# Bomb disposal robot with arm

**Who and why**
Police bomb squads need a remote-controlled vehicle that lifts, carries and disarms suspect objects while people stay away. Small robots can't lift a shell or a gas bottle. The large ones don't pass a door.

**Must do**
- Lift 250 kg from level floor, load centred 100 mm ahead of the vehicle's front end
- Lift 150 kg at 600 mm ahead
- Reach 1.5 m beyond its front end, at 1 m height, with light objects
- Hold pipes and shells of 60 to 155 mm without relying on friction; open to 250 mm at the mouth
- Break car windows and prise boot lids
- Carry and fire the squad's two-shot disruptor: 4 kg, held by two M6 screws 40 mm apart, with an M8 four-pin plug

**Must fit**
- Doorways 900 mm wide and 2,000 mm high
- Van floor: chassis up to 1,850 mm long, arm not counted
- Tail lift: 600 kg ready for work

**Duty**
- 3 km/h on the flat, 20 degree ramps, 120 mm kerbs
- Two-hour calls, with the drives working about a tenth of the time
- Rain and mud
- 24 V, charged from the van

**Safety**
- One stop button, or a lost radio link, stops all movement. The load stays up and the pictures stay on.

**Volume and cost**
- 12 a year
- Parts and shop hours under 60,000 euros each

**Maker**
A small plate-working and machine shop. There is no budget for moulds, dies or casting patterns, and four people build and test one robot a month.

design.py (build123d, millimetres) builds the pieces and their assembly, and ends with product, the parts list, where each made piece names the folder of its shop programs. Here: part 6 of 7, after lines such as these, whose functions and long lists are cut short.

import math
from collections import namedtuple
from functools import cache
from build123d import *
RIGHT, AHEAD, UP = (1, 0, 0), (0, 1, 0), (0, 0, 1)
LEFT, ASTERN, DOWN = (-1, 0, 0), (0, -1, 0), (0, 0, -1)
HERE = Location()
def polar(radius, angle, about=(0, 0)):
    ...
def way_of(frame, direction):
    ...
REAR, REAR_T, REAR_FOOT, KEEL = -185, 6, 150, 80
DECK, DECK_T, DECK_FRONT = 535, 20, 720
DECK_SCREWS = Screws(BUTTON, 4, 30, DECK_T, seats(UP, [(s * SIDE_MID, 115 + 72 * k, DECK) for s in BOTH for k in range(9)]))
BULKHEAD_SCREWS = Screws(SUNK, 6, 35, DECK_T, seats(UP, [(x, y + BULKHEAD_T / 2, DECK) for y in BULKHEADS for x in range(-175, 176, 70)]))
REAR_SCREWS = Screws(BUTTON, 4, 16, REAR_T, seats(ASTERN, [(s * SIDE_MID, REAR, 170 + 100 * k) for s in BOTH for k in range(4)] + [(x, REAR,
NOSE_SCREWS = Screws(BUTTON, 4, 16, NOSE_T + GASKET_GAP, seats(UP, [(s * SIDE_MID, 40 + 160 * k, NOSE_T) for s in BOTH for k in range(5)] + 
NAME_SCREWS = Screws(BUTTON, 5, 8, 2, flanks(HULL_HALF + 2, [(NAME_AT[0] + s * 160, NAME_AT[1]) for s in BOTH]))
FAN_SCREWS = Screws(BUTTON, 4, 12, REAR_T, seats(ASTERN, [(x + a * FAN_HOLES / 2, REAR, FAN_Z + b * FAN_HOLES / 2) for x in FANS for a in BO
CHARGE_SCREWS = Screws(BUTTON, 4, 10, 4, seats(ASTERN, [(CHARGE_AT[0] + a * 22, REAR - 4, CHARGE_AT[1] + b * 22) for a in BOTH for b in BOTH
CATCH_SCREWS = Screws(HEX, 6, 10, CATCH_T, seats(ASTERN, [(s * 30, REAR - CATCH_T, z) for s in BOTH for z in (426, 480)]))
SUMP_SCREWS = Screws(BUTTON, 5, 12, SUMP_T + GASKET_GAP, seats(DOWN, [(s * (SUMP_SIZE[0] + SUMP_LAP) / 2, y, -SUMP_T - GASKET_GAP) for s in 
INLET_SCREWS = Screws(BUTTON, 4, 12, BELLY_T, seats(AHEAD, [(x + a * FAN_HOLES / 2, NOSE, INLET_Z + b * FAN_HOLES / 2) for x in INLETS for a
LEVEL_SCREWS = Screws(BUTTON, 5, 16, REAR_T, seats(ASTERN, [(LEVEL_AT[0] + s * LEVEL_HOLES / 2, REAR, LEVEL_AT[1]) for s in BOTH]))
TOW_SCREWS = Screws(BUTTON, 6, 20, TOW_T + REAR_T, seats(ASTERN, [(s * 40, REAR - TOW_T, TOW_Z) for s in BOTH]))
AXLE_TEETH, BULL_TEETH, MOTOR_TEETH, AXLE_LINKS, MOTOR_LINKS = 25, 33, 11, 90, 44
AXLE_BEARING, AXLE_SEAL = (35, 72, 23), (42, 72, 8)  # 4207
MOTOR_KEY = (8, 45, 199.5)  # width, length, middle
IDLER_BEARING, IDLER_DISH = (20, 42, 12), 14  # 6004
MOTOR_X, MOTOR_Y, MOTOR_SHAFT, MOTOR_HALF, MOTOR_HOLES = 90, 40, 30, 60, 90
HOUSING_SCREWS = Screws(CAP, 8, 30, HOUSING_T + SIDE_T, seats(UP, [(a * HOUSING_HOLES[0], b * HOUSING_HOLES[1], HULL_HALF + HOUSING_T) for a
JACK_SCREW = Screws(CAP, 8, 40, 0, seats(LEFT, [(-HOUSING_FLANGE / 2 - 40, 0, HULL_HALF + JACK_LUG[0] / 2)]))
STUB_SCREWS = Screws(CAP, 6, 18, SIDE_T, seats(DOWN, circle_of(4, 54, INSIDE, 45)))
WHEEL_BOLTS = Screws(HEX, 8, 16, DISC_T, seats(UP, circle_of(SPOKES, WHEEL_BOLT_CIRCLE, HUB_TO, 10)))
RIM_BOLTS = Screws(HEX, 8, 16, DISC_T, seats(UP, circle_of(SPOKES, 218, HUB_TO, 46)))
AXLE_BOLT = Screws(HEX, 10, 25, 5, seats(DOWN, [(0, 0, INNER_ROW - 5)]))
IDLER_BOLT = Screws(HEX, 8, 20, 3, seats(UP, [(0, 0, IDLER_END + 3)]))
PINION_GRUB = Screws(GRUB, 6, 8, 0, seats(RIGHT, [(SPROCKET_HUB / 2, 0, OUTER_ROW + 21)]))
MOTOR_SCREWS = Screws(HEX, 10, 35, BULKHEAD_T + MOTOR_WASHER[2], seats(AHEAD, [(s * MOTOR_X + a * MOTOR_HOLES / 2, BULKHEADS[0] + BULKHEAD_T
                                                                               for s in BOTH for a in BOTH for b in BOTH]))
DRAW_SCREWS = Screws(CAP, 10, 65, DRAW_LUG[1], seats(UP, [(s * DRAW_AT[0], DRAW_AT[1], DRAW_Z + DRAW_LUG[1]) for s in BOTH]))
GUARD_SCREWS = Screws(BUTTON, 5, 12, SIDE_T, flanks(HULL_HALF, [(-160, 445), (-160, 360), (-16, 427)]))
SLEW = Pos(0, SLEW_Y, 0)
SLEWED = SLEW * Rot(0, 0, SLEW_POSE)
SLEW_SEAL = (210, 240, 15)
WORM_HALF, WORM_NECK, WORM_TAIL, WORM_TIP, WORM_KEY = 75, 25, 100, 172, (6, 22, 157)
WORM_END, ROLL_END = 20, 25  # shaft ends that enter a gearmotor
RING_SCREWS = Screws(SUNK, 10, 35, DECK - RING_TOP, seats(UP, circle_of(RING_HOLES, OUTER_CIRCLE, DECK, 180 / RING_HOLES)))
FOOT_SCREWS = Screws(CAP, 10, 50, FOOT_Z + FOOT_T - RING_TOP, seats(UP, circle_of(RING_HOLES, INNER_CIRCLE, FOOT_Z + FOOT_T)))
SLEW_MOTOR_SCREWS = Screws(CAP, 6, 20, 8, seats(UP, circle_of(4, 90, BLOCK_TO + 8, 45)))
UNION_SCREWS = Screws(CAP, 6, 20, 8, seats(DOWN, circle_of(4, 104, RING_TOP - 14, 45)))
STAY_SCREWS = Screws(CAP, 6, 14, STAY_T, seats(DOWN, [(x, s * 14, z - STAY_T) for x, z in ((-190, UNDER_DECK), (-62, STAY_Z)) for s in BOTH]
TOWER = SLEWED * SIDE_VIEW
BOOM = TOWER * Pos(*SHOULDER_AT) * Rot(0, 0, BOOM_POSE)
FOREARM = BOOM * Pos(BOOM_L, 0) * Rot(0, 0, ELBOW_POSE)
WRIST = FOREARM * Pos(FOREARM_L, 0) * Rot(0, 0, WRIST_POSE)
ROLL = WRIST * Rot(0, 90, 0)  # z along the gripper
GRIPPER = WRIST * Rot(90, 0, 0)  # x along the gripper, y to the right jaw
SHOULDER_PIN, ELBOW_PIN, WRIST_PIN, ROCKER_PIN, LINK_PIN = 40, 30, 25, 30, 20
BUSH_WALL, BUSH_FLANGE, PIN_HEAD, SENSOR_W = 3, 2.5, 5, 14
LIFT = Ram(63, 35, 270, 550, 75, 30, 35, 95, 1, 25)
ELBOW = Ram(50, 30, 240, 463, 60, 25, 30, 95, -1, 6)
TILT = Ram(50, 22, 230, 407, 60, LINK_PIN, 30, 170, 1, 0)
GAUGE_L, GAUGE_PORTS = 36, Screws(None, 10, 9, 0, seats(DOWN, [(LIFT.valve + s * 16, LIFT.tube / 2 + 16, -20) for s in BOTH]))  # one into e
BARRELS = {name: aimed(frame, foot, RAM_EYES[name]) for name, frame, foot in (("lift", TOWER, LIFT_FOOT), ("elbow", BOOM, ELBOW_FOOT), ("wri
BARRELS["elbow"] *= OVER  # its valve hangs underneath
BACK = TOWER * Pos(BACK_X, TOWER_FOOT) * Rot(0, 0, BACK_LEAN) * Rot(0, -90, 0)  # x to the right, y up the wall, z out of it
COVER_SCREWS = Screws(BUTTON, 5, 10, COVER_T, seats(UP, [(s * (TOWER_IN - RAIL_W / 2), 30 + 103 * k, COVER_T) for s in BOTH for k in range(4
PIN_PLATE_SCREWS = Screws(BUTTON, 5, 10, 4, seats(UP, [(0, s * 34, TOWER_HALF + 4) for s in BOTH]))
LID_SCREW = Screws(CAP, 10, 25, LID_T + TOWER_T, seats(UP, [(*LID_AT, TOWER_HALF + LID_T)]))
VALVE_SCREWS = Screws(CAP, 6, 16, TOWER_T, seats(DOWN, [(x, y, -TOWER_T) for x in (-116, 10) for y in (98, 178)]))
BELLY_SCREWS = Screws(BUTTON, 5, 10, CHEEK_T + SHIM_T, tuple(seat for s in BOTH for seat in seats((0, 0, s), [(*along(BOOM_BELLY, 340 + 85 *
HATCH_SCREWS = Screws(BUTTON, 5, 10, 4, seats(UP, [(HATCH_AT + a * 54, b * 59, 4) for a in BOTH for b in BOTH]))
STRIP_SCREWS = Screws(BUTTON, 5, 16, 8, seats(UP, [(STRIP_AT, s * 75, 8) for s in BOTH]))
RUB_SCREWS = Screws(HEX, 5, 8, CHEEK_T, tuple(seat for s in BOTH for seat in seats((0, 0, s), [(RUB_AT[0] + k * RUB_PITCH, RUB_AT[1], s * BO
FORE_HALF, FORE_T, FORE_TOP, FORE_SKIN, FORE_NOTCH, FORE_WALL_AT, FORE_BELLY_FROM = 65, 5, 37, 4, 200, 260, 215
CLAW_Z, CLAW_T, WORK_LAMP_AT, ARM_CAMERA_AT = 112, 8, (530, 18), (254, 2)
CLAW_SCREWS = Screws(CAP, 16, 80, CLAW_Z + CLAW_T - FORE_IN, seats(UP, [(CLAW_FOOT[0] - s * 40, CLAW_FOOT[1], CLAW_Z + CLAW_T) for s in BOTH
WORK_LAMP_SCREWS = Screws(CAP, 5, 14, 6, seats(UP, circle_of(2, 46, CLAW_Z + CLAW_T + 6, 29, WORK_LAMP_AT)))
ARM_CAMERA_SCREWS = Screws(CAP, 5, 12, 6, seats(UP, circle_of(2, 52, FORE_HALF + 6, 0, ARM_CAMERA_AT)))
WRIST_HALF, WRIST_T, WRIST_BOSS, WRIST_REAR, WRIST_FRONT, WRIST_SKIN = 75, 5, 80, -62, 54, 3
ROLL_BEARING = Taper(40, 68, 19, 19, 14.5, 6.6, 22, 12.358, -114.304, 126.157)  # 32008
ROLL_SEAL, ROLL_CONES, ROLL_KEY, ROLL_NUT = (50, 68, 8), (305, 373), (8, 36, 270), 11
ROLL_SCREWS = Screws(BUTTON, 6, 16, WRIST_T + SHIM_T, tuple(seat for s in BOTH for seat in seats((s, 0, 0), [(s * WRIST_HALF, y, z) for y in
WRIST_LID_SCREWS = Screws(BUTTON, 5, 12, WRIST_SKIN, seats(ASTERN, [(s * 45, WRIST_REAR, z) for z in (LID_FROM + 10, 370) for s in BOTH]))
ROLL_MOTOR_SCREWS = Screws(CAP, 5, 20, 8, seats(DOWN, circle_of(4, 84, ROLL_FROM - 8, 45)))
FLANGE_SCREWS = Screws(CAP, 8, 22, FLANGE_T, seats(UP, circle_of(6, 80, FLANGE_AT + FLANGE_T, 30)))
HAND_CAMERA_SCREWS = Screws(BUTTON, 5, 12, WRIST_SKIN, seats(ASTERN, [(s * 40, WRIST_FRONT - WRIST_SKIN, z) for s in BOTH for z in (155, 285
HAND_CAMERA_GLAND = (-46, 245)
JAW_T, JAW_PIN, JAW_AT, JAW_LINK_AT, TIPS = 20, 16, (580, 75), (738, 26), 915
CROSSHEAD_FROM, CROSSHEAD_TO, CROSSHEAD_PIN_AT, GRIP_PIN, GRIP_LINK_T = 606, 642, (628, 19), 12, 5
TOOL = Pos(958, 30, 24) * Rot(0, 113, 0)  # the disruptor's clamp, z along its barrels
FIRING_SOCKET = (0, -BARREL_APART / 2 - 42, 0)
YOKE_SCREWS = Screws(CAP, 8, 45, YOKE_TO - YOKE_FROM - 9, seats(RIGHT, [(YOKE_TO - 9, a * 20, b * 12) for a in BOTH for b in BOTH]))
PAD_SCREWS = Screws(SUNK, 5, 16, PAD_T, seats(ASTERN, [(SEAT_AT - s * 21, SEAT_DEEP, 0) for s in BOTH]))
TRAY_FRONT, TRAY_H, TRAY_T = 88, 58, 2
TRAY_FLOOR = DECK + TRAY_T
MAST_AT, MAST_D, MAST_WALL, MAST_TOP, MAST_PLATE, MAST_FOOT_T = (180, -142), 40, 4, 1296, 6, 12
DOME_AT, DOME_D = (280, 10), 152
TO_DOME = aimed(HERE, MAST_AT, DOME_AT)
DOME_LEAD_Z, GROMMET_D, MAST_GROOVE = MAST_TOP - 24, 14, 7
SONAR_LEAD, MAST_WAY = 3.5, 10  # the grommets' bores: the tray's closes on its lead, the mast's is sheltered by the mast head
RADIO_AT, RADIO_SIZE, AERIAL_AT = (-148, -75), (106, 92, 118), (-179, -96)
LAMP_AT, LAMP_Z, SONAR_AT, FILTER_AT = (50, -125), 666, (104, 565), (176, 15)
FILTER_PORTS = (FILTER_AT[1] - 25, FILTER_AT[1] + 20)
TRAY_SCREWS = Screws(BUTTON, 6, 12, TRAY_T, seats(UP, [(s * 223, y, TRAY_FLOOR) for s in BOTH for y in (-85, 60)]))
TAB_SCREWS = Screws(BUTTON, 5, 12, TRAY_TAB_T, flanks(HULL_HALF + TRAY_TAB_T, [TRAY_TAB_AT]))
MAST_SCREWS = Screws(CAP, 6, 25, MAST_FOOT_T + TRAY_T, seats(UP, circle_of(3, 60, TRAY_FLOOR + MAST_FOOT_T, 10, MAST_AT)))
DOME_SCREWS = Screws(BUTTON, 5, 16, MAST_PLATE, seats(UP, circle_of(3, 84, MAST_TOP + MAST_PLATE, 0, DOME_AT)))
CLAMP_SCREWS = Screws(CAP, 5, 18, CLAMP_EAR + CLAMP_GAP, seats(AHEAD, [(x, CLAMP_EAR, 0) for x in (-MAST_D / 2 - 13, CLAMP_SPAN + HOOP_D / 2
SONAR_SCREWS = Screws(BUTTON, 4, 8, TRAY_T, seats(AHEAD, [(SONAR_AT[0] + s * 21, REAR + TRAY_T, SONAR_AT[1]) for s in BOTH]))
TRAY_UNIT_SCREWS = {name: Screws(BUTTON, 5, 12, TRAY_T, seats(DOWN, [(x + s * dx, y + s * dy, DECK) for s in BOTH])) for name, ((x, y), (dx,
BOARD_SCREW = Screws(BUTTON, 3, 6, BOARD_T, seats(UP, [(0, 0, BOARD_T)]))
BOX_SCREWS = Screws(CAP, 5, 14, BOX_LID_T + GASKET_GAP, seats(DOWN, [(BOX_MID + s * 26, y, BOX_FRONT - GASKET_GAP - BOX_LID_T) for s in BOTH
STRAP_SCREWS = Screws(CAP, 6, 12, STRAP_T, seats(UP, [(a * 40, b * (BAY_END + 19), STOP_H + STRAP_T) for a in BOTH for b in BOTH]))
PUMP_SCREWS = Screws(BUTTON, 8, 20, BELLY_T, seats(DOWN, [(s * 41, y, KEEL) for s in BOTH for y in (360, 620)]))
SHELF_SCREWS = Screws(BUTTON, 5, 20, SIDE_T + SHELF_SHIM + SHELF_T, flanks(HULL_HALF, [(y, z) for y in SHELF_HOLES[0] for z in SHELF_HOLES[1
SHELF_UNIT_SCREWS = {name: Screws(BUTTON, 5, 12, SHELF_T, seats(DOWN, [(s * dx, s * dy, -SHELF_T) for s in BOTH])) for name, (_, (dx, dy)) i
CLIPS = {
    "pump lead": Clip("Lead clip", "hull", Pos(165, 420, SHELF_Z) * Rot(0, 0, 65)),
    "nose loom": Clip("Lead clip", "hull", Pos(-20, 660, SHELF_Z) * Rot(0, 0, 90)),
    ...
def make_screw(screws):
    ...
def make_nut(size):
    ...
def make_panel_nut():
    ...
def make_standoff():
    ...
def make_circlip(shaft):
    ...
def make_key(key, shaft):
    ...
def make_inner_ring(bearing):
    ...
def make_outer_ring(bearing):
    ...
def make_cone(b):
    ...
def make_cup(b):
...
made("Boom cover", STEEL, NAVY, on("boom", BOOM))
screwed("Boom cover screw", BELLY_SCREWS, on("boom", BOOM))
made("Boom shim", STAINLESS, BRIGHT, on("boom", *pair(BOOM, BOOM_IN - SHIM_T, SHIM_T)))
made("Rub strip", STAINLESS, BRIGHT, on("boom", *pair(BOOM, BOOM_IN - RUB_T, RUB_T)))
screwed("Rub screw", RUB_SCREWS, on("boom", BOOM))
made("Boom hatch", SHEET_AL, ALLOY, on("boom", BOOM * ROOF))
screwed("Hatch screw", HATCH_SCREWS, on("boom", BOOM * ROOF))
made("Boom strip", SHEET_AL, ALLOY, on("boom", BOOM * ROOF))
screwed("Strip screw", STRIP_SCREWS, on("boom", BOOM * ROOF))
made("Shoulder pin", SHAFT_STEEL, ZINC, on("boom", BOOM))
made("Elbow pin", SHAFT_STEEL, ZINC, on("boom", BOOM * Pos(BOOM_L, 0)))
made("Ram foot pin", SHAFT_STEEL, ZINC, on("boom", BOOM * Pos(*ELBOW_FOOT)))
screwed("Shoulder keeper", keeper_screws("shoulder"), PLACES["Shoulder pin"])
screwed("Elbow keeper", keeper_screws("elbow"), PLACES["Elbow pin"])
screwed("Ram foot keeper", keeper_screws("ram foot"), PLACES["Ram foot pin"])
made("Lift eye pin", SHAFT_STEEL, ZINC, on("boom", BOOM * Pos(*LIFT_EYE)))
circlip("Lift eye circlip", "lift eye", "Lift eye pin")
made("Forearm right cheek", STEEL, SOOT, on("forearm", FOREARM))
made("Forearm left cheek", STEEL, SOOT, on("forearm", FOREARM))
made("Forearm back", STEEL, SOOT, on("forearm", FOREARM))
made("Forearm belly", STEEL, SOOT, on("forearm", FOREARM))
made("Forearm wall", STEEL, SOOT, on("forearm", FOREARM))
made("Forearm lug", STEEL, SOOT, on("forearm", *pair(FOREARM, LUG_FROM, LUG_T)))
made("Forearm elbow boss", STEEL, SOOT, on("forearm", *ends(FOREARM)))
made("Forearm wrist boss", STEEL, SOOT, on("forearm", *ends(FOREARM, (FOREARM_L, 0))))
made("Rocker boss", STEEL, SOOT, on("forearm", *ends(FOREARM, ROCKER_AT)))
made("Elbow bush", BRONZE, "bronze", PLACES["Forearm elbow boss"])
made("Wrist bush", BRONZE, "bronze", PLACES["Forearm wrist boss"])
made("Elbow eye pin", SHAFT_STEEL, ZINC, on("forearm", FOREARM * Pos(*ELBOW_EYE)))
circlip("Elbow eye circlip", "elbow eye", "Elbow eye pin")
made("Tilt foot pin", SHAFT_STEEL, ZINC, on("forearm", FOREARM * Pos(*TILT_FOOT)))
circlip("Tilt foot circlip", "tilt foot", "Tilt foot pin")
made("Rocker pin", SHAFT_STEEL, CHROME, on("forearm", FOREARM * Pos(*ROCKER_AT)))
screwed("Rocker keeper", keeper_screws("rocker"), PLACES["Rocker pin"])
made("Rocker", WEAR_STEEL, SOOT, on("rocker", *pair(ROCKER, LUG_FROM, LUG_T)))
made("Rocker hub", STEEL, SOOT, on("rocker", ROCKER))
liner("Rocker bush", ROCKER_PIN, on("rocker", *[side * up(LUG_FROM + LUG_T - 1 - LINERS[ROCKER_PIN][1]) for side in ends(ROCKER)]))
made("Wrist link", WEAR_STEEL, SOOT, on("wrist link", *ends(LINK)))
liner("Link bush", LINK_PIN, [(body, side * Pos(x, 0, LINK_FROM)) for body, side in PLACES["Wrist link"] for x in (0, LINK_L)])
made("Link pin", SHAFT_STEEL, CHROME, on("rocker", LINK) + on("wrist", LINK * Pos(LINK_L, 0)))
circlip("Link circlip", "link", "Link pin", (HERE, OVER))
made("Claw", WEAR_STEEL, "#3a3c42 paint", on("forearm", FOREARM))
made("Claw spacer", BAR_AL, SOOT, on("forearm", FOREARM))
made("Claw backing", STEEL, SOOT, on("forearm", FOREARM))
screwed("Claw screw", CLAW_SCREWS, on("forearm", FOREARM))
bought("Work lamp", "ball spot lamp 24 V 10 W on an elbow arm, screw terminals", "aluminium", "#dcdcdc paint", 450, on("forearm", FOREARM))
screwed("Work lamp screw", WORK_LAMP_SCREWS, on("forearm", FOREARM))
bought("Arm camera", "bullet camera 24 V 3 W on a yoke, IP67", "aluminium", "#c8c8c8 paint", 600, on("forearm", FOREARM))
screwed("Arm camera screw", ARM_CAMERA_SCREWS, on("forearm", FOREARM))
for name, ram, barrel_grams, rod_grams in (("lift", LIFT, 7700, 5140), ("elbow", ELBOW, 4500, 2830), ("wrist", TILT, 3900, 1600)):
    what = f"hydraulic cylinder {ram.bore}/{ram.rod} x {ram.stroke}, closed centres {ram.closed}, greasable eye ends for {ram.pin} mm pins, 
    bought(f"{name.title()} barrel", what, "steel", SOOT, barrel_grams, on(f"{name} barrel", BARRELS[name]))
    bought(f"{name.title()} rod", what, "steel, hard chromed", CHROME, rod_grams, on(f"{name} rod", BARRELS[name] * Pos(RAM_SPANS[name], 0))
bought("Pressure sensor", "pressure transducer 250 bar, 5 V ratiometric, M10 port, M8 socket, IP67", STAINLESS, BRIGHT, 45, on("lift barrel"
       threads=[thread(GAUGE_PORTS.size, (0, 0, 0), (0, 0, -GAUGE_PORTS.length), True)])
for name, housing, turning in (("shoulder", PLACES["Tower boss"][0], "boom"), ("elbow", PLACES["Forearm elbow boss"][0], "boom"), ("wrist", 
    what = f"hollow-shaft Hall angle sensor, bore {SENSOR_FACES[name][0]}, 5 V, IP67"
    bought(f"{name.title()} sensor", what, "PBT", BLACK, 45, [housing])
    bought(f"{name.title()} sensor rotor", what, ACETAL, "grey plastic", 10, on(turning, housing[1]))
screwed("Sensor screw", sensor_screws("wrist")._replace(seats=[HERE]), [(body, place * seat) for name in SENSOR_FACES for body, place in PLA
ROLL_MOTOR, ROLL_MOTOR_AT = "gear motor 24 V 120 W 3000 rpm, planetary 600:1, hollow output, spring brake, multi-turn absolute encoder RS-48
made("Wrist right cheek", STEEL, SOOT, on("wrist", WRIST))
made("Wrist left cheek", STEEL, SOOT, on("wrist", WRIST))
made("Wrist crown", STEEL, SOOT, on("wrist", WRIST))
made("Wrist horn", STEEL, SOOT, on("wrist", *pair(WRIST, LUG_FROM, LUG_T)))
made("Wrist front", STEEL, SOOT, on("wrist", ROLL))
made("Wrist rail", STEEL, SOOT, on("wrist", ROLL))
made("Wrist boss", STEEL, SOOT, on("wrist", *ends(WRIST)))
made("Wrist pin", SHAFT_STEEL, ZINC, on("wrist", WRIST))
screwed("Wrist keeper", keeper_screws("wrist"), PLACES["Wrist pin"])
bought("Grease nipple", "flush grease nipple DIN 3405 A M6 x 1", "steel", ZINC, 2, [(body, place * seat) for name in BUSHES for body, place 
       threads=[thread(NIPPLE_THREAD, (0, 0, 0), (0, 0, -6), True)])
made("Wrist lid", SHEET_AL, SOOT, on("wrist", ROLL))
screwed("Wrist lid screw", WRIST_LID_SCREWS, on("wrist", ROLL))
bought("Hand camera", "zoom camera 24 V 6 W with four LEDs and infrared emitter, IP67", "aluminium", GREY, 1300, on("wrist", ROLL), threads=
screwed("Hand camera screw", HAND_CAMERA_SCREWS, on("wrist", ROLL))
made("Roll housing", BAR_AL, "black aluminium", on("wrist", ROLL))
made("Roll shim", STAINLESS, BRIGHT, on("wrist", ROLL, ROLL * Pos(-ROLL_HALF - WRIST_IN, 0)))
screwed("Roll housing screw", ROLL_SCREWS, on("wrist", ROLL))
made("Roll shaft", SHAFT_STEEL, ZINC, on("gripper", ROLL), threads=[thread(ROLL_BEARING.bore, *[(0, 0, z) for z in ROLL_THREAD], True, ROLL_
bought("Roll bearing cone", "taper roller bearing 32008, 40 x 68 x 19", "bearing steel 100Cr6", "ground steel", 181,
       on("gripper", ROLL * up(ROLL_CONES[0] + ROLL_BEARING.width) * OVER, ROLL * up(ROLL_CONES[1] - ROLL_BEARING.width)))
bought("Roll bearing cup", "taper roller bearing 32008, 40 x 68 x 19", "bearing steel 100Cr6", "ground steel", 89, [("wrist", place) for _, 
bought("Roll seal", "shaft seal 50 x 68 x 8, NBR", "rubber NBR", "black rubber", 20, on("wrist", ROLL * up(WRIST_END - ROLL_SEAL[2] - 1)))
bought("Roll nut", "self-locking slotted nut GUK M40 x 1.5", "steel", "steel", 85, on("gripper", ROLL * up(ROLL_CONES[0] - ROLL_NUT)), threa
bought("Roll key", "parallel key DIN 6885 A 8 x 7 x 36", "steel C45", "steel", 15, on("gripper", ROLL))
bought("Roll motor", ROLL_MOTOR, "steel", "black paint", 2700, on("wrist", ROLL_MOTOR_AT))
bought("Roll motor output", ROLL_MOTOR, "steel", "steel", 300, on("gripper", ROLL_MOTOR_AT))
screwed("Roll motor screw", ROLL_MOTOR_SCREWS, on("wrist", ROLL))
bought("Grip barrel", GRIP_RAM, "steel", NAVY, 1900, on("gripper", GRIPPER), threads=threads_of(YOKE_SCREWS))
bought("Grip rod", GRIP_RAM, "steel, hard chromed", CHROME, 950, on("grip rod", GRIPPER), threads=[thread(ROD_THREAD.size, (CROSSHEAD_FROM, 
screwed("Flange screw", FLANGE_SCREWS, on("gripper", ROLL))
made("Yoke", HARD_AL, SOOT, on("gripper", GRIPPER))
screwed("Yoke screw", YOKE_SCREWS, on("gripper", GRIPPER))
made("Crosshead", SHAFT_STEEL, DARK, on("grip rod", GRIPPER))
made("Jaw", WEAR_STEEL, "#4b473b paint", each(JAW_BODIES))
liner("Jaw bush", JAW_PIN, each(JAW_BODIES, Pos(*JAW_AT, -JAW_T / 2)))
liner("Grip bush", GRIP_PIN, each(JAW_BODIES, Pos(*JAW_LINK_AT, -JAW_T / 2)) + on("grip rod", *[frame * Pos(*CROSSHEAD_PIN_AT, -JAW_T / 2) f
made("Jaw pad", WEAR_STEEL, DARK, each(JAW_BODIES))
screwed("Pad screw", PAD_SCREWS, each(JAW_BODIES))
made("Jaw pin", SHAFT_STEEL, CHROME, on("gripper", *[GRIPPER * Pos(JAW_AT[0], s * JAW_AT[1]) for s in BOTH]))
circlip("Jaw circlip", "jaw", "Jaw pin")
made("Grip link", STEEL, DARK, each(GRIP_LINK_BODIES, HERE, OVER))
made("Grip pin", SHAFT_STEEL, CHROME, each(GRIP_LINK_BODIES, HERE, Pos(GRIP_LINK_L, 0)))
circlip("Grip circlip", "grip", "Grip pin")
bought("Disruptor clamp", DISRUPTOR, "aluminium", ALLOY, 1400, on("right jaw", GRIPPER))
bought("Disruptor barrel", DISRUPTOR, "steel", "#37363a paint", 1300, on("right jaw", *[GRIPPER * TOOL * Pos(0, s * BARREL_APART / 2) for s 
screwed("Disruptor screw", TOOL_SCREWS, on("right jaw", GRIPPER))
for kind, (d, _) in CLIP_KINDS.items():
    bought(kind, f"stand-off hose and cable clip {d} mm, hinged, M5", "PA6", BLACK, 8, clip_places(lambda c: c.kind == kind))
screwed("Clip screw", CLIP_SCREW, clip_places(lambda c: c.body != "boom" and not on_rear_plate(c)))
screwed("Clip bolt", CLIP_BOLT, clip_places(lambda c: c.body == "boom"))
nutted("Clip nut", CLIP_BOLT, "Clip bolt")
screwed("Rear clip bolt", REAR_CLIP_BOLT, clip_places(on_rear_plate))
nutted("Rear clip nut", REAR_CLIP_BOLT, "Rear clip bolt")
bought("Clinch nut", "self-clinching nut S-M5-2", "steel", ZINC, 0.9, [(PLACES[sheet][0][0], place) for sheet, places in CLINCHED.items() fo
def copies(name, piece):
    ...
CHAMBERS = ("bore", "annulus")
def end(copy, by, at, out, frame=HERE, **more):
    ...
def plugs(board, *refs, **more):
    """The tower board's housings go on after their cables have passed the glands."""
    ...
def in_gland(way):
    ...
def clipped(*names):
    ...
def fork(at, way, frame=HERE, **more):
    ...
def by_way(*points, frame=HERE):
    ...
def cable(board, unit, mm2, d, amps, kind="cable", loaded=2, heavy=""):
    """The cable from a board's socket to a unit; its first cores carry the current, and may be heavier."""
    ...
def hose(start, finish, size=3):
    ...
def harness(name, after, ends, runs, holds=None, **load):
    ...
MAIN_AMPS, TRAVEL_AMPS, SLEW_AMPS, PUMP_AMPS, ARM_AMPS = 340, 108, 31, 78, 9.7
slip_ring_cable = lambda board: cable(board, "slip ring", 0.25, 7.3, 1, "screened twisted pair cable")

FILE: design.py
harness("Tray", "Mast screw-3", {**plugs("Main board", "J5"), "radio": end("Radio-1", "M12 12", (RADIO_AT[0], RADIO_AT[1] - 30, TRAY_FLOOR - 12), DOWN, exit=list(RIGHT)),
                                 "dome": end("Dome camera-1", "screw", (math.dist(MAST_AT, DOME_AT) - DOME_D / 2, 0, DOME_LEAD_Z), LEFT, TO_DOME, pitch=2.5),
                                 "rear lamp": end("Rear lamp-1", "screw", (*LAMP_AT, TRAY_FLOOR), DOWN),
                                 "sonar": end("Sonar-1", "solder", (SONAR_AT[0], REAR, SONAR_AT[1]), AHEAD, pitch=2)},
        [{"via": ["J5", 470, *by_way((40, 450, 420), (-60, 475, 468), (-165, 410, 470)), "tray loom", 375, *by_way((-178, 116, 466), (-165, 45, 480), (-110, 15, 490)), "split"], "cover": "braid"},
         ["split", 170, *by_way((-60, -85, 495)), "radio"], ["split", 200, *by_way((25, -95, 485)), "rear lamp"], ["split", 250, *by_way((70, -110, 480)), "grommet", 65, "sonar"],
         ["split", 1195, *by_way((130, -115, 465), (*MAST_AT, 510), (*MAST_AT, 600), (*MAST_AT, 1200)), *by_way((15, 0, DOME_LEAD_Z), frame=TO_DOME), "dome"]],
        {**clipped("tray loom"), "split": fork((-60, -10, 490), (1, -1, 0)), "grommet": fork((*SONAR_WAY, DECK + TRAY_T / 2), UP, by="Tray grommet-1")},
        cables=[cable("Main board", "radio", 0.25, 6.6, 0.6, "screened cable"), cable("Main board", "dome", 0.25, 4.8, 0.5, "screened cable"), cable("Main board", "rear lamp", 0.5, 4.2, 0.85), cable("Main board", "sonar", 0.14, SONAR_LEAD, 0.05)])

# ---- oil: pump, filter, rotary union, valve bank and back to the tank; the pack unloads its pump once the accumulator is charged
fitting = lambda copy, at, out, frame=HERE: end(copy, "fitting", at, out, frame)
filter_port = lambda k: fitting("Filter block-1", (FILTER_AT[0] - 28, FILTER_PORTS[k], FILTER_PORT_Z), LEFT)


def oil_line(name, after, start, finish, *run, holds=None):
    harness(name, after, {"a": start, "b": finish}, [["a", *run, "b"]], holds, cables=[hose("a", "b", 5)])


oil_line("Pump hose", "Tray screw-1", fitting("Power pack-1", PUMP_PORTS[0], ASTERN), filter_port(0), 595, *by_way((30, 230, 275), (-10, 116, 350), (-10, 10, 420), (50, -10, 492)))
oil_line("Filter hose", "Tray screw-1", filter_port(1), fitting("Union stator-1", UNION_PORTS[0], ASTERN, SLEW), 380, *by_way((60, 38, 490), (14, 70, 425), (14, 130, 385)))
oil_line("Tank hose", "@deck", fitting("Union stator-1", UNION_PORTS[1], ASTERN, SLEW), fitting("Power pack-1", PUMP_PORTS[1], ASTERN), 290, *by_way((-35, 175, 325), (-48, 250, 268)))
for k, name in enumerate(("Feed hose", "Return hose")):
    oil_line(name, "Accumulator-1", fitting("Union rotor-1", UNION_TOP_PORTS[1 - k], LEFT, SLEWED), fitting("Valve bank-1", VALVE_FEED_PORTS[k], VALVE_FEED_WAY, BACK),
             410 + 30 * k, *by_way((-35 + 22 * k, 595, -125), (-90 + 5 * k, 635, -220), (-135 - 15 * k, 720, -240), frame=TOWER))
for k, name in enumerate(("Lift hose", "Lower hose")):
    oil_line(name, "Lift foot pin-1", fitting("Valve bank-1", VALVE_LIFT_PORTS[k], AHEAD, BACK), fitting("Lift barrel-1", ram_ports(LIFT)[k], RIGHT, BARRELS["lift"]),
             355, *by_way((-105, 850, -10 - 25 * k), (-40, 915, -22 * k), frame=TOWER))

# ---- tower and arm
ARM_HOSES = [(name, k) for name in VALVE_ARM_PORTS for k in range(2)]
harness("Arm hoses", "Work lamp screw-1",
        {**{f"{name} valve {k}": fitting("Valve bank-1", VALVE_ARM_PORTS[name][k], AHEAD, BACK) for name, k in ARM_HOSES},
         **{f"{name} port {k}": fitting(f"{name.title()} barrel-1", ram_ports(ram)[k], (ram.ports, 0, 0), BARRELS[name]) for name, ram in (("elbow", ELBOW), ("wrist", TILT)) for k in range(2)},
         **{f"grip port {k}": fitting("Grip barrel-1", at, (0, math.copysign(1, at[1]), 0), GRIPPER) for k, at in enumerate(GRIP_PORTS.values())}},
        [*[[f"{name} valve {k}", 265, "tower hoses"] for name, k in ARM_HOSES],
         {"via": ["tower hoses", 635, *by_way((-160, 1200, -66), (-60, 1290, -68), frame=TOWER), "root hoses", 300, "middle hoses", 630, "elbow hoses",
                  590, *by_way((1300, -50, -84), frame=BOOM), *by_way((50, -60, -84), frame=FOREARM), "forearm hoses"], "cover": "spiral"},
         ["middle hoses", 455, "elbow port 0"], ["middle hoses", 455, "elbow port 1"],
         ["forearm hoses", 515, *by_way((340, -10, -85), (430, 90, -70), (400, 160, -10), frame=FOREARM), "wrist port 0"],
         ["forearm hoses", 460, *by_way((330, 0, -80), (410, 90, -70), (385, 155, -25), frame=FOREARM), "wrist port 1"],
         {"via": ["forearm hoses", 280, "tip hoses", 320, *by_way((-5, 10, -125), frame=WRIST), "wrist hoses"], "cover": "spiral"},
         ["wrist hoses", 175, "left loop", 450, *by_way((430, -25, -150), (520, -10, -140), frame=WRIST), "grip port 1"],
         {"via": ["wrist hoses", 415, *by_way((215, -70, -85), (245, -105, 0), (275, -65, 85), frame=WRIST), "right loop"], "cover": "grey braid"},
         ["right loop", 415, *by_way((430, 40, 150), (520, 15, 140), frame=WRIST), "grip port 0"]],
        clipped(*[name for name in CLIPS if name.endswith(("hoses", "loop"))]), cables=[hose(f"{name} valve {k}", f"{name} port {k}") for name, k in ARM_HOSES])
rotor_lead = lambda name: end("Union rotor-1", "lead", ROTOR_LEADS[name], ROTOR_WAY, SLEWED)
harness("Arm power above", "Large gland nut-1", {**plugs("Tower board", "J1", out=list(way_of(BACK, ASTERN))), "power": rotor_lead("power")},
        [["J1", 49, "gland", 200, *by_way((-82, 610, 88), frame=TOWER), "power"]], in_gland("power"), cables=[cable("Tower board", "power", 2.5, 8.3, ARM_AMPS)])
harness("Slip ring above", "Large gland nut-1", {**plugs("Tower board", "J2"), "slip ring": rotor_lead("slip ring")},
        [["J2", 38, "gland", 185, *by_way((-84, 610, 65), frame=TOWER), "slip ring"]], in_gland("slip ring"), cables=[slip_ring_cable("Tower board")])
harness("Valves", "Large gland nut-1", {**plugs("Tower board", "J4"), "valves": end("Valve bank-1", "M17 12", VALVE_SOCKET, DOWN, BACK, exit=list(way_of(BACK, ASTERN)))},
        [["J4", 38, "gland", 240, *by_way((-85, 605, -25), frame=TOWER), "valves"]], in_gland("valves"), cables=[cable("Tower board", "valves", 0.34, 7.2, 1.6)])
gauge_plug = lambda k: end(f"Pressure sensor-{k + 1}", "M8 3", (0, 0, GAUGE_L), UP, PLACES["Pressure sensor"][k][1], exit=list(way_of(BARRELS["lift"], (-1, 1, 0)).normalized()), keyed="coloured sleeves", fitted_in_place=True)
harness("Lift pressure", "Lift foot pin-1", {**plugs("Tower board", "J3"), **{chamber: gauge_plug(k) for k, chamber in enumerate(CHAMBERS)}},
        [["J3", 38, "gland"], *[["gland", 350, *by_way((-65, 630, 35), (-55, 650, -40), (-35, 705 + 25 * k, -75), frame=TOWER), chamber] for k, chamber in enumerate(CHAMBERS)]],
        in_gland("pressure"), cables=[cable("Tower board", chamber, 0.14, 3.8, 0.02, "screened robot cable") for chamber in CHAMBERS])


def sensor_lead(joint):
    pin, face = SENSOR_FACES[joint]
    return end(f"{joint.title()} sensor-1", "lead", (*polar(pin / 2 + 16, SENSOR_LEADS[joint]), face - SENSOR_W / 2), (*polar(1, SENSOR_LEADS[joint]), 0), PLACES[f"{joint.title()} sensor"][0][1])


harness("Arm cables", "Work lamp screw-1",
        {**plugs("Tower board", "J5", "J6", "J7", "J8"), **{joint: sensor_lead(joint) for joint in SENSOR_FACES},
         "firing": end("Disruptor clamp-1", "M8 4", FIRING_SOCKET, ASTERN, GRIPPER * TOOL, exit=list(way_of(GRIPPER * TOOL, DOWN)), after="Disruptor screw-1"),
         "arm camera": end("Arm camera-1", "lead", (ARM_CAMERA_AT[0], ARM_CAMERA_AT[1] - 18, FORE_HALF + 45), ASTERN, FOREARM),
         "work lamp": end("Work lamp-1", "screw", (*WORK_LAMP_AT, CLAW_Z + CLAW_T), DOWN, FOREARM),
         "hand camera": end("Hand camera-1", "lead", (HAND_CAMERA_GLAND[0], WRIST_FRONT - 11, HAND_CAMERA_GLAND[1] - 7), DOWN, ROLL), "roll": end("Roll motor-1", "lead", (47, 0, 36), UP, ROLL_MOTOR_AT)},
        [["J5", 60, "gland"], ["J6", 67, "gland"], ["J7", 71, "gland"], ["J8", 74, "gland"], ["gland", 85, "tower cables"],
         ["tower cables", 140, "shoulder lead", 135, "shoulder"],
         {"via": ["tower cables", 525, *by_way((-130, 1200, 70), (-55, 1288, 72), frame=TOWER), "root cables", 300, "middle cables", 630, "elbow cables",
                  545, *by_way((1300, -50, 84), frame=BOOM), *by_way((50, -60, 84), frame=FOREARM), "forearm cables"], "cover": "spiral"},
         ["forearm cables", 205, *by_way((105, -25, 62), frame=FOREARM), "elbow"], ["forearm cables", 100, *by_way((235, -48, 102), frame=FOREARM), "arm camera"],
         {"via": ["forearm cables", 165, "claw cables", 120, "tip cables", 380, *by_way((-10, -15, 98), frame=WRIST), "wrist cables"], "cover": "spiral"},
         ["claw cables", 67, "wrist lead", 210, *by_way((471, -59, 62), (525, -54, 44), frame=FOREARM), "wrist"], ["tip cables", 110, *by_way((510, 5, 88), frame=FOREARM), "work lamp"],
         ["wrist cables", 145, *by_way((190, 8, 72), frame=WRIST), "roll"], ["wrist cables", 135, *by_way((185, 24, 72), frame=WRIST), "hand camera"],
         ["forearm cables", 270, *by_way((290, -90, 88), (340, -108, 45), frame=FOREARM), "firing lead", 620, *by_way((400, -160, -150), frame=FOREARM), *by_way((100, -25, -170), frame=WRIST), "firing tail",
          860, *by_way((420, 40, -180), (720, 0, -200), frame=WRIST), "firing"]],
        {**in_gland("arm"), **clipped(*[name for name in CLIPS if name.endswith("cables")], "shoulder lead", "wrist lead", "firing lead", "firing tail")},
        cables=[*[cable("Tower board", joint, 0.14, 3.5, 0.02, "robot cable") for joint in SENSOR_FACES], cable("Tower board", "roll", 0.25, 7, 6.2, "screened robot cable", heavy=" 1 mm2"),
                *[cable("Tower board", camera, 0.14, 4.4, 0.25, "screened robot cable") for camera in ("arm camera", "hand camera")], cable("Tower board", "work lamp", 0.25, 3.6, 0.45, "robot cable"),
                cable("Tower board", "firing", 0.14, 4.4, 0.02, "screened robot cable")])


if __name__ == "__main__":
    assembly = Compound(children=[
        *copies("Hull side", make_hull_side()),  # Hull side
        *copies("Belly", make_belly()),  # Belly
        *copies("Rear bulkhead", make_rear_bulkhead()),  # Rear bulkhead
        *copies("Front bulkhead", make_front_bulkhead()),  # Front bulkhead
        *copies("Battery stop", make_battery_stop()),  # Battery stop
        *copies("Battery guide", make_battery_guide()),  # Battery guide
        *copies("Nose ledge", make_nose_ledge()),  # Nose ledge
        *copies("Jack lug", make_jack_lug()),  # Jack lug
        *copies("Draw lug", make_draw_lug()),  # Draw lug
        *copies("Deck", make_deck()),  # Deck
        *copies("Rear plate", make_rear_plate()),  # Rear plate
        *copies("Rear stiffener", make_rear_stiffener()),  # Rear stiffener
        *copies("Belly cover", make_belly_cover()),  # Belly cover
        *copies("Belly gasket", make_belly_gasket()),  # Belly gasket
        *copies("Belly cover screw", make_screw(SUMP_SCREWS)),  # Belly cover screw
        *copies("Nose cover", make_nose_cover()),  # Nose cover
        *copies("Nose gasket", make_nose_gasket()),  # Nose gasket
        *copies("Name plate", make_name_plate()),  # Name plate
        *copies("Switch plate", make_switch_plate()),  # Switch plate
        *copies("Catch plate", make_catch_plate()),  # Catch plate
        *copies("Type plate", make_type_plate()),  # Type plate
        *copies("Tow bar", make_tow_bar()),  # Tow bar
        *copies("Tow ring", make_tow_ring()),  # Tow ring
        *copies("Fan", make_fan()),  # Fan
        *copies("Inlet filter", make_inlet_filter()),  # Inlet filter
        *copies("Inlet screw", make_screw(INLET_SCREWS)),  # Inlet screw
        *copies("Inclinometer", make_inclinometer()),  # Inclinometer
        *copies("Inclinometer screw", make_screw(LEVEL_SCREWS)),  # Inclinometer screw
        *copies("Charge socket", make_charge_socket()),  # Charge socket
        *copies("Key switch", make_key_switch()),  # Key switch
        *copies("Stop button", make_stop_button()),  # Stop button
        *copies("Isolator", make_isolator()),  # Isolator
        *copies("Nose camera", make_nose_camera()),  # Nose camera
        *copies("Panel nut", make_panel_nut()),  # Panel nut
        *copies("Deck screw", make_screw(DECK_SCREWS)),  # Deck screw
        *copies("Bulkhead screw", make_screw(BULKHEAD_SCREWS)),  # Bulkhead screw
        *copies("Rear screw", make_screw(REAR_SCREWS)),  # Rear screw
        *copies("Nose screw", make_screw(NOSE_SCREWS)),  # Nose screw
        *copies("Name screw", make_screw(NAME_SCREWS)),  # Name screw
        *copies("Fan screw", make_screw(FAN_SCREWS)),  # Fan screw
        *copies("Socket screw", make_screw(CHARGE_SCREWS)),  # Socket screw
        *copies("Catch screw", make_screw(CATCH_SCREWS)),  # Catch screw
        *copies("Tow screw", make_screw(TOW_SCREWS)),  # Tow screw
        *copies("Tow nut", make_nut(TOW_SCREWS.size)),  # Tow nut
        *copies("Axle housing", make_axle_housing()),  # Axle housing
        *copies("Housing screw", make_screw(HOUSING_SCREWS)),  # Housing screw
        *copies("Nut strip", make_nut_strip()),  # Nut strip
        *copies("Jack screw", make_screw(JACK_SCREW)),  # Jack screw
        *copies("Axle bearing inner ring", make_inner_ring(AXLE_BEARING)),  # Axle bearing inner ring
        *copies("Axle bearing outer ring", make_outer_ring(AXLE_BEARING)),  # Axle bearing outer ring
        *copies("Axle seal", make_seal(AXLE_SEAL)),  # Axle seal
        *copies("Axle", make_axle()),  # Axle
        *copies("Bearing spacer", make_bearing_spacer()),  # Bearing spacer
        *copies("Sprocket spacer", make_sprocket_spacer()),  # Sprocket spacer
        *copies("Axle washer", make_axle_washer()),  # Axle washer
        *copies("Axle bolt", make_screw(AXLE_BOLT)),  # Axle bolt
        *copies("Axle sprocket", make_sprocket(AXLE_TEETH, 180)),  # Axle sprocket
        *copies("Bull sprocket", make_sprocket(BULL_TEETH, -90)),  # Bull sprocket
        *copies("Motor sprocket", make_motor_sprocket()),  # Motor sprocket
        *copies("Motor key", make_key(MOTOR_KEY, MOTOR_SHAFT)),  # Motor key
        *copies("Sprocket set screw", make_screw(PINION_GRUB)),  # Sprocket set screw
        *copies("Axle chain", make_chain(AXLE_TEETH, AXLE_TEETH, AXLE_LINKS)),  # Axle chain
        *copies("Motor chain", make_chain(BULL_TEETH, MOTOR_TEETH, MOTOR_LINKS)),  # Motor chain
        *copies("Right travel motor", make_travel_motor(1)),  # Right travel motor
        *copies("Left travel motor", make_travel_motor(-1)),  # Left travel motor
        *copies("Travel shaft", make_travel_shaft()),  # Travel shaft
        *copies("Motor screw", make_screw(MOTOR_SCREWS)),  # Motor screw
        *copies("Motor washer", make_motor_washer()),  # Motor washer
        *copies("Draw screw", make_screw(DRAW_SCREWS)),  # Draw screw
        *copies("Right chain guard", make_right_chain_guard()),  # Right chain guard
        *copies("Left chain guard", make_left_chain_guard()),  # Left chain guard
        *copies("Guard screw", make_screw(GUARD_SCREWS)),  # Guard screw
        *copies("Hub", make_hub()),  # Hub
        *copies("Hub star", make_hub_star()),  # Hub star
        *copies("Wheel disc", make_wheel_disc()),  # Wheel disc
        *copies("Rim", make_rim()),  # Rim
        *copies("Tyre", make_tyre()),  # Tyre
        *copies("Wheel bolt", make_screw(WHEEL_BOLTS)),  # Wheel bolt
        *copies("Rim bolt", make_screw(RIM_BOLTS)),  # Rim bolt
        *copies("Wheel knob", make_wheel_knob()),  # Wheel knob
        *copies("Idler stub", make_idler_stub()),  # Idler stub
        *copies("Stub screw", make_screw(STUB_SCREWS)),  # Stub screw
        *copies("Idler bearing inner ring", make_inner_ring(IDLER_BEARING)),  # Idler bearing inner ring
        *copies("Idler bearing outer ring", make_outer_ring(IDLER_BEARING)),  # Idler bearing outer ring
        *copies("Idler wheel", make_idler_wheel()),  # Idler wheel
        *copies("Idler tread", make_idler_tread()),  # Idler tread
        *copies("Idler washer", make_idler_washer()),  # Idler washer
        *copies("Idler bolt", make_screw(IDLER_BOLT)),  # Idler bolt
        *copies("Slew housing", make_slew_housing()),  # Slew housing
        *copies("Slew inner ring", make_slew_inner_ring()),  # Slew inner ring
        *copies("Ring screw", make_screw(RING_SCREWS)),  # Ring screw
        *copies("Turret hub", make_turret_hub()),  # Turret hub
        *copies("Slew seal", make_seal(SLEW_SEAL)),  # Slew seal
        *copies("Worm", make_worm()),  # Worm
        *copies("Worm key", make_key(WORM_KEY, WORM_END)),  # Worm key
        *copies("Slew motor", make_slew_motor()),  # Slew motor
        *copies("Slew motor output", make_gearmotor_output(WORM_END, WORM_KEY)),  # Slew motor output
        *copies("Slew motor screw", make_screw(SLEW_MOTOR_SCREWS)),  # Slew motor screw
        *copies("Union rotor", make_union_rotor()),  # Union rotor
        *copies("Union stator", make_union_stator()),  # Union stator
        *copies("Union screw", make_screw(UNION_SCREWS)),  # Union screw
        *copies("Union stay", make_union_stay()),  # Union stay
        *copies("Stay screw", make_screw(STAY_SCREWS)),  # Stay screw
        *copies("Battery", make_battery()),  # Battery
        *copies("Battery strap", make_battery_strap()),  # Battery strap
        *copies("Battery cushion", make_battery_cushion()),  # Battery cushion
        *copies("Battery lining", make_battery_lining()),  # Battery lining
        *copies("Strap screw", make_screw(STRAP_SCREWS)),  # Strap screw
        *copies("Power pack", make_power_pack()),  # Power pack
        *copies("Pump screw", make_screw(PUMP_SCREWS)),  # Pump screw
        *copies("Filler pipe", make_filler_pipe()),  # Filler pipe
        *copies("Dipstick", make_dipstick()),  # Dipstick
        *copies("Shelf", make_shelf()),  # Shelf
        *copies("Shelf shim", make_shelf_shim()),  # Shelf shim
        *copies("Shelf screw", make_screw(SHELF_SCREWS)),  # Shelf screw
        *copies("Shelf nut", make_nut(SHELF_SCREWS.size)),  # Shelf nut
        *copies("Motor drive", make_motor_drive()),  # Motor drive
        *copies("Contactor", make_contactor()),  # Contactor
        *copies("Fuse box", make_fuse_box()),  # Fuse box
        *copies("Pump fuse", make_pump_fuse()),  # Pump fuse
        *copies("Shelf unit screw", make_screw(SHELF_UNIT_SCREWS["drive"])),  # Shelf unit screw
        *copies("Bus bar", make_bus_bar()),  # Bus bar
        *copies("Bus nut", make_nut(8)),  # Bus nut
        *copies("Main board", make_main_board()),  # Main board
        *copies("Tower board", make_tower_board()),  # Tower board
        *copies("Standoff", make_standoff()),  # Standoff
        *copies("Board screw", make_screw(BOARD_SCREW)),  # Board screw
        *copies("Tray", make_tray()),  # Tray
        *copies("Tray screw", make_screw(TRAY_SCREWS)),  # Tray screw
        *copies("Tray tab", make_tray_tab()),  # Tray tab
        *copies("Tab screw", make_screw(TAB_SCREWS)),  # Tab screw
        *copies("Tray knob", make_tray_knob()),  # Tray knob
        *copies("Tray knob nut", make_nut(6)),  # Tray knob nut
        *copies("Radio", make_radio()),  # Radio
        *copies("Aerial base", make_aerial_base()),  # Aerial base
        *copies("Aerial whip", make_aerial_whip()),  # Aerial whip
        *copies("Rear lamp", make_rear_lamp()),  # Rear lamp
        *copies("Rear lamp lens", make_rear_lamp_lens()),  # Rear lamp lens
        *copies("Sonar", make_sonar()),  # Sonar
        *copies("Sonar screw", make_screw(SONAR_SCREWS)),  # Sonar screw
        *copies("Filter block", make_filter_block()),  # Filter block
        *copies("Filter bowl", make_filter_bowl()),  # Filter bowl
        *copies("Tray unit screw", make_screw(TRAY_UNIT_SCREWS["radio"])),  # Tray unit screw
        *copies("Mast", make_mast()),  # Mast
        *copies("Tray grommet", make_grommet(TRAY_T, SONAR_LEAD)),  # Tray grommet
        *copies("Mast grommet", make_grommet(MAST_GROOVE, MAST_WAY)),  # Mast grommet
        *copies("Mast foot", make_mast_foot()),  # Mast foot
        *copies("Mast head", make_mast_head()),  # Mast head
        *copies("Mast screw", make_screw(MAST_SCREWS)),  # Mast screw
        *copies("Dome camera", make_dome_camera()),  # Dome camera
        *copies("Dome", make_dome()),  # Dome
        *copies("Dome screw", make_screw(DOME_SCREWS)),  # Dome screw
        *copies("Hoop", make_hoop()),  # Hoop
        *copies("Hoop plug", make_hoop_plug()),  # Hoop plug
        *copies("Hoop clamp", make_hoop_clamp()),  # Hoop clamp
        *copies("Clamp screw", make_screw(CLAMP_SCREWS)),  # Clamp screw
        *copies("Tower foot", make_tower_foot()),  # Tower foot
        *copies("Foot screw", make_screw(FOOT_SCREWS)),  # Foot screw
        *copies("Tower right side", make_tower_right_side()),  # Tower right side
        *copies("Tower left side", make_tower_left_side()),  # Tower left side
        *copies("Tower back", make_tower_back()),  # Tower back
        *copies("Tower apron", make_tower_apron()),  # Tower apron
        *copies("Box wall", make_box_wall()),  # Box wall
        *copies("Box rim", make_box_rim()),  # Box rim
        *copies("Box gasket", make_box_gasket()),  # Box gasket
        *copies("Box lid", make_box_lid()),  # Box lid
        *copies("Box screw", make_screw(BOX_SCREWS)),  # Box screw
        *copies("Small gland", make_gland("Small gland")),  # Small gland
        *copies("Small gland nut", make_gland_nut("Small gland")),  # Small gland nut
        *copies("Large gland", make_gland("Large gland")),  # Large gland
        *copies("Large gland nut", make_gland_nut("Large gland")),  # Large gland nut
        *copies("Cover rail", make_cover_rail()),  # Cover rail
        *copies("Lift lug", make_lift_lug()),  # Lift lug
        *copies("Collar", make_collar()),  # Collar
        *copies("Collar skirt", make_collar_skirt()),  # Collar skirt
        *copies("Head cheek", make_head_cheek()),  # Head cheek
        *copies("Head back", make_head_back()),  # Head back
        *copies("Head web", make_head_web()),  # Head web
        *copies("Head bar", make_head_bar()),  # Head bar
        *copies("Tower boss", make_tower_boss()),  # Tower boss
        *copies("Shoulder bush", make_shoulder_bush()),  # Shoulder bush
        *copies("Tower cover", make_tower_cover()),  # Tower cover
        *copies("Cover screw", make_screw(COVER_SCREWS)),  # Cover screw
        *copies("Lift foot pin", make_lift_foot_pin()),  # Lift foot pin
        *copies("Pin plate", make_pin_plate()),  # Pin plate
        *copies("Pin plate screw", make_screw(PIN_PLATE_SCREWS)),  # Pin plate screw
        *copies("Grease lid", make_grease_lid()),  # Grease lid
        *copies("Grease lid screw", make_screw(LID_SCREW)),  # Grease lid screw
        *copies("Grease lid nut", make_nut(LID_SCREW.size)),  # Grease lid nut
        *copies("Valve bank", make_valve_bank()),  # Valve bank
        *copies("Valve screw", make_screw(VALVE_SCREWS)),  # Valve screw
        *copies("Accumulator", make_accumulator()),  # Accumulator
        *copies("Boom cheek", make_boom_cheek()),  # Boom cheek
        *copies("Boom back", make_boom_back()),  # Boom back
        *copies("Boom lever", make_boom_lever()),  # Boom lever
        *copies("Boom diaphragm", make_boom_diaphragm()),  # Boom diaphragm
        *copies("Boom lug", make_boom_lug()),  # Boom lug
        *copies("Boom web", make_boom_web()),  # Boom web
        *copies("Boom chin", make_boom_chin()),  # Boom chin
        *copies("Boom shoulder boss", make_boom_shoulder_boss()),  # Boom shoulder boss
        *copies("Boom elbow boss", make_boom_elbow_boss()),  # Boom elbow boss
        *copies("Boom ram boss", make_boom_ram_boss()),  # Boom ram boss
        *copies("Boom cover", make_boom_cover()),  # Boom cover

        *copies("Boom cover screw", make_screw(BELLY_SCREWS)),  # Boom cover screw
        *copies("Boom shim", make_boom_shim()),  # Boom shim
        *copies("Rub strip", make_rub_strip()),  # Rub strip
        *copies("Rub screw", make_screw(RUB_SCREWS)),  # Rub screw
        *copies("Boom hatch", make_boom_hatch()),  # Boom hatch
        *copies("Hatch screw", make_screw(HATCH_SCREWS)),  # Hatch screw
        *copies("Boom strip", make_boom_strip()),  # Boom strip
        *copies("Strip screw", make_screw(STRIP_SCREWS)),  # Strip screw
        *copies("Shoulder pin", make_shoulder_pin()),  # Shoulder pin
        *copies("Elbow pin", make_elbow_pin()),  # Elbow pin
        *copies("Ram foot pin", make_ram_foot_pin()),  # Ram foot pin
        *copies("Shoulder keeper", make_screw(keeper_screws("shoulder"))),  # Shoulder keeper
        *copies("Elbow keeper", make_screw(keeper_screws("elbow"))),  # Elbow keeper
        *copies("Ram foot keeper", make_screw(keeper_screws("ram foot"))),  # Ram foot keeper
        *copies("Lift eye pin", make_lift_eye_pin()),  # Lift eye pin
        *copies("Lift eye circlip", make_circlip(CLEVIS_PINS["lift eye"][0])),  # Lift eye circlip
        *copies("Forearm right cheek", make_forearm_right_cheek()),  # Forearm right cheek
        *copies("Forearm left cheek", make_forearm_left_cheek()),  # Forearm left cheek
        *copies("Forearm back", make_forearm_back()),  # Forearm back
        *copies("Forearm belly", make_forearm_belly()),  # Forearm belly
        *copies("Forearm wall", make_forearm_wall()),  # Forearm wall
        *copies("Forearm lug", make_forearm_lug()),  # Forearm lug
        *copies("Forearm elbow boss", make_forearm_elbow_boss()),  # Forearm elbow boss
        *copies("Forearm wrist boss", make_forearm_wrist_boss()),  # Forearm wrist boss
        *copies("Rocker boss", make_rocker_boss()),  # Rocker boss
        *copies("Elbow bush", make_elbow_bush()),  # Elbow bush
        *copies("Wrist bush", make_wrist_bush()),  # Wrist bush
        *copies("Elbow eye pin", make_elbow_eye_pin()),  # Elbow eye pin
        *copies("Elbow eye circlip", make_circlip(CLEVIS_PINS["elbow eye"][0])),  # Elbow eye circlip
        *copies("Tilt foot pin", make_tilt_foot_pin()),  # Tilt foot pin
        *copies("Tilt foot circlip", make_circlip(CLEVIS_PINS["tilt foot"][0])),  # Tilt foot circlip
        *copies("Rocker pin", make_rocker_pin()),  # Rocker pin
        *copies("Rocker keeper", make_screw(keeper_screws("rocker"))),  # Rocker keeper
        *copies("Rocker", make_rocker()),  # Rocker
        *copies("Rocker hub", make_rocker_hub()),  # Rocker hub
        *copies("Rocker bush", make_liner(ROCKER_PIN)),  # Rocker bush
        *copies("Wrist link", make_wrist_link()),  # Wrist link
        *copies("Link bush", make_liner(LINK_PIN)),  # Link bush
        *copies("Link pin", make_link_pin()),  # Link pin
        *copies("Link circlip", make_circlip(CLEVIS_PINS["link"][0])),  # Link circlip
        *copies("Claw", make_claw()),  # Claw
        *copies("Claw spacer", make_claw_spacer()),  # Claw spacer
        *copies("Claw backing", make_claw_backing()),  # Claw backing
        *copies("Claw screw", make_screw(CLAW_SCREWS)),  # Claw screw
        *copies("Work lamp", make_work_lamp()),  # Work lamp
        *copies("Work lamp screw", make_screw(WORK_LAMP_SCREWS)),  # Work lamp screw
        *copies("Arm camera", make_arm_camera()),  # Arm camera
        *copies("Arm camera screw", make_screw(ARM_CAMERA_SCREWS)),  # Arm camera screw
        *copies("Lift barrel", make_barrel(LIFT)),  # Lift barrel
        *copies("Lift rod", make_rod(LIFT)),  # Lift rod
        *copies("Elbow barrel", make_barrel(ELBOW)),  # Elbow barrel
        *copies("Elbow rod", make_rod(ELBOW)),  # Elbow rod
        *copies("Wrist barrel", make_barrel(TILT)),  # Wrist barrel
        *copies("Wrist rod", make_rod(TILT)),  # Wrist rod
        *copies("Pressure sensor", make_pressure_sensor()),  # Pressure sensor
        *copies("Shoulder sensor", make_sensor("shoulder")),  # Shoulder sensor
        *copies("Shoulder sensor rotor", make_sensor_rotor("shoulder")),  # Shoulder sensor rotor
        *copies("Elbow sensor", make_sensor("elbow")),  # Elbow sensor
        *copies("Elbow sensor rotor", make_sensor_rotor("elbow")),  # Elbow sensor rotor
        *copies("Wrist sensor", make_sensor("wrist")),  # Wrist sensor
        *copies("Wrist sensor rotor", make_sensor_rotor("wrist")),  # Wrist sensor rotor
        *copies("Sensor screw", make_screw(sensor_screws("wrist"))),  # Sensor screw
        *copies("Wrist right cheek", make_wrist_right_cheek()),  # Wrist right cheek
        *copies("Wrist left cheek", make_wrist_left_cheek()),  # Wrist left cheek
        *copies("Wrist crown", make_wrist_crown()),  # Wrist crown
        *copies("Wrist horn", make_wrist_horn()),  # Wrist horn
        *copies("Wrist front", make_wrist_front()),  # Wrist front
        *copies("Wrist rail", make_wrist_rail()),  # Wrist rail
        *copies("Wrist boss", make_wrist_boss()),  # Wrist boss
        *copies("Wrist pin", make_wrist_pin()),  # Wrist pin
        *copies("Wrist keeper", make_screw(keeper_screws("wrist"))),  # Wrist keeper
        *copies("Grease nipple", make_grease_nipple()),  # Grease nipple
        *copies("Wrist lid", make_wrist_lid()),  # Wrist lid
        *copies("Wrist lid screw", make_screw(WRIST_LID_SCREWS)),  # Wrist lid screw
        *copies("Hand camera", make_hand_camera()),  # Hand camera
        *copies("Hand camera screw", make_screw(HAND_CAMERA_SCREWS)),  # Hand camera screw
        *copies("Roll housing", make_roll_housing()),  # Roll housing
        *copies("Roll shim", make_roll_shim()),  # Roll shim
        *copies("Roll housing screw", make_screw(ROLL_SCREWS)),  # Roll housing screw
        *copies("Roll shaft", make_roll_shaft()),  # Roll shaft
        *copies("Roll bearing cone", make_cone(ROLL_BEARING)),  # Roll bearing cone
        *copies("Roll bearing cup", make_cup(ROLL_BEARING)),  # Roll bearing cup
        *copies("Roll seal", make_seal(ROLL_SEAL)),  # Roll seal
        *copies("Roll nut", make_roll_nut()),  # Roll nut
        *copies("Roll key", make_key(ROLL_KEY, ROLL_END)),  # Roll key
        *copies("Roll motor", make_roll_motor()),  # Roll motor
        *copies("Roll motor output", make_gearmotor_output(ROLL_END, ROLL_KEY)),  # Roll motor output
        *copies("Roll motor screw", make_screw(ROLL_MOTOR_SCREWS)),  # Roll motor screw
        *copies("Grip barrel", make_grip_barrel()),  # Grip barrel
        *copies("Grip rod", make_grip_rod()),  # Grip rod
        *copies("Flange screw", make_screw(FLANGE_SCREWS)),  # Flange screw
        *copies("Yoke", make_yoke()),  # Yoke
        *copies("Yoke screw", make_screw(YOKE_SCREWS)),  # Yoke screw
        *copies("Crosshead", make_crosshead()),  # Crosshead
        *copies("Jaw", make_jaw()),  # Jaw
        *copies("Jaw bush", make_liner(JAW_PIN)),  # Jaw bush
        *copies("Grip bush", make_liner(GRIP_PIN)),  # Grip bush
        *copies("Jaw pad", make_jaw_pad()),  # Jaw pad
        *copies("Pad screw", make_screw(PAD_SCREWS)),  # Pad screw
        *copies("Jaw pin", make_jaw_pin()),  # Jaw pin
        *copies("Jaw circlip", make_circlip(CLEVIS_PINS["jaw"][0])),  # Jaw circlip
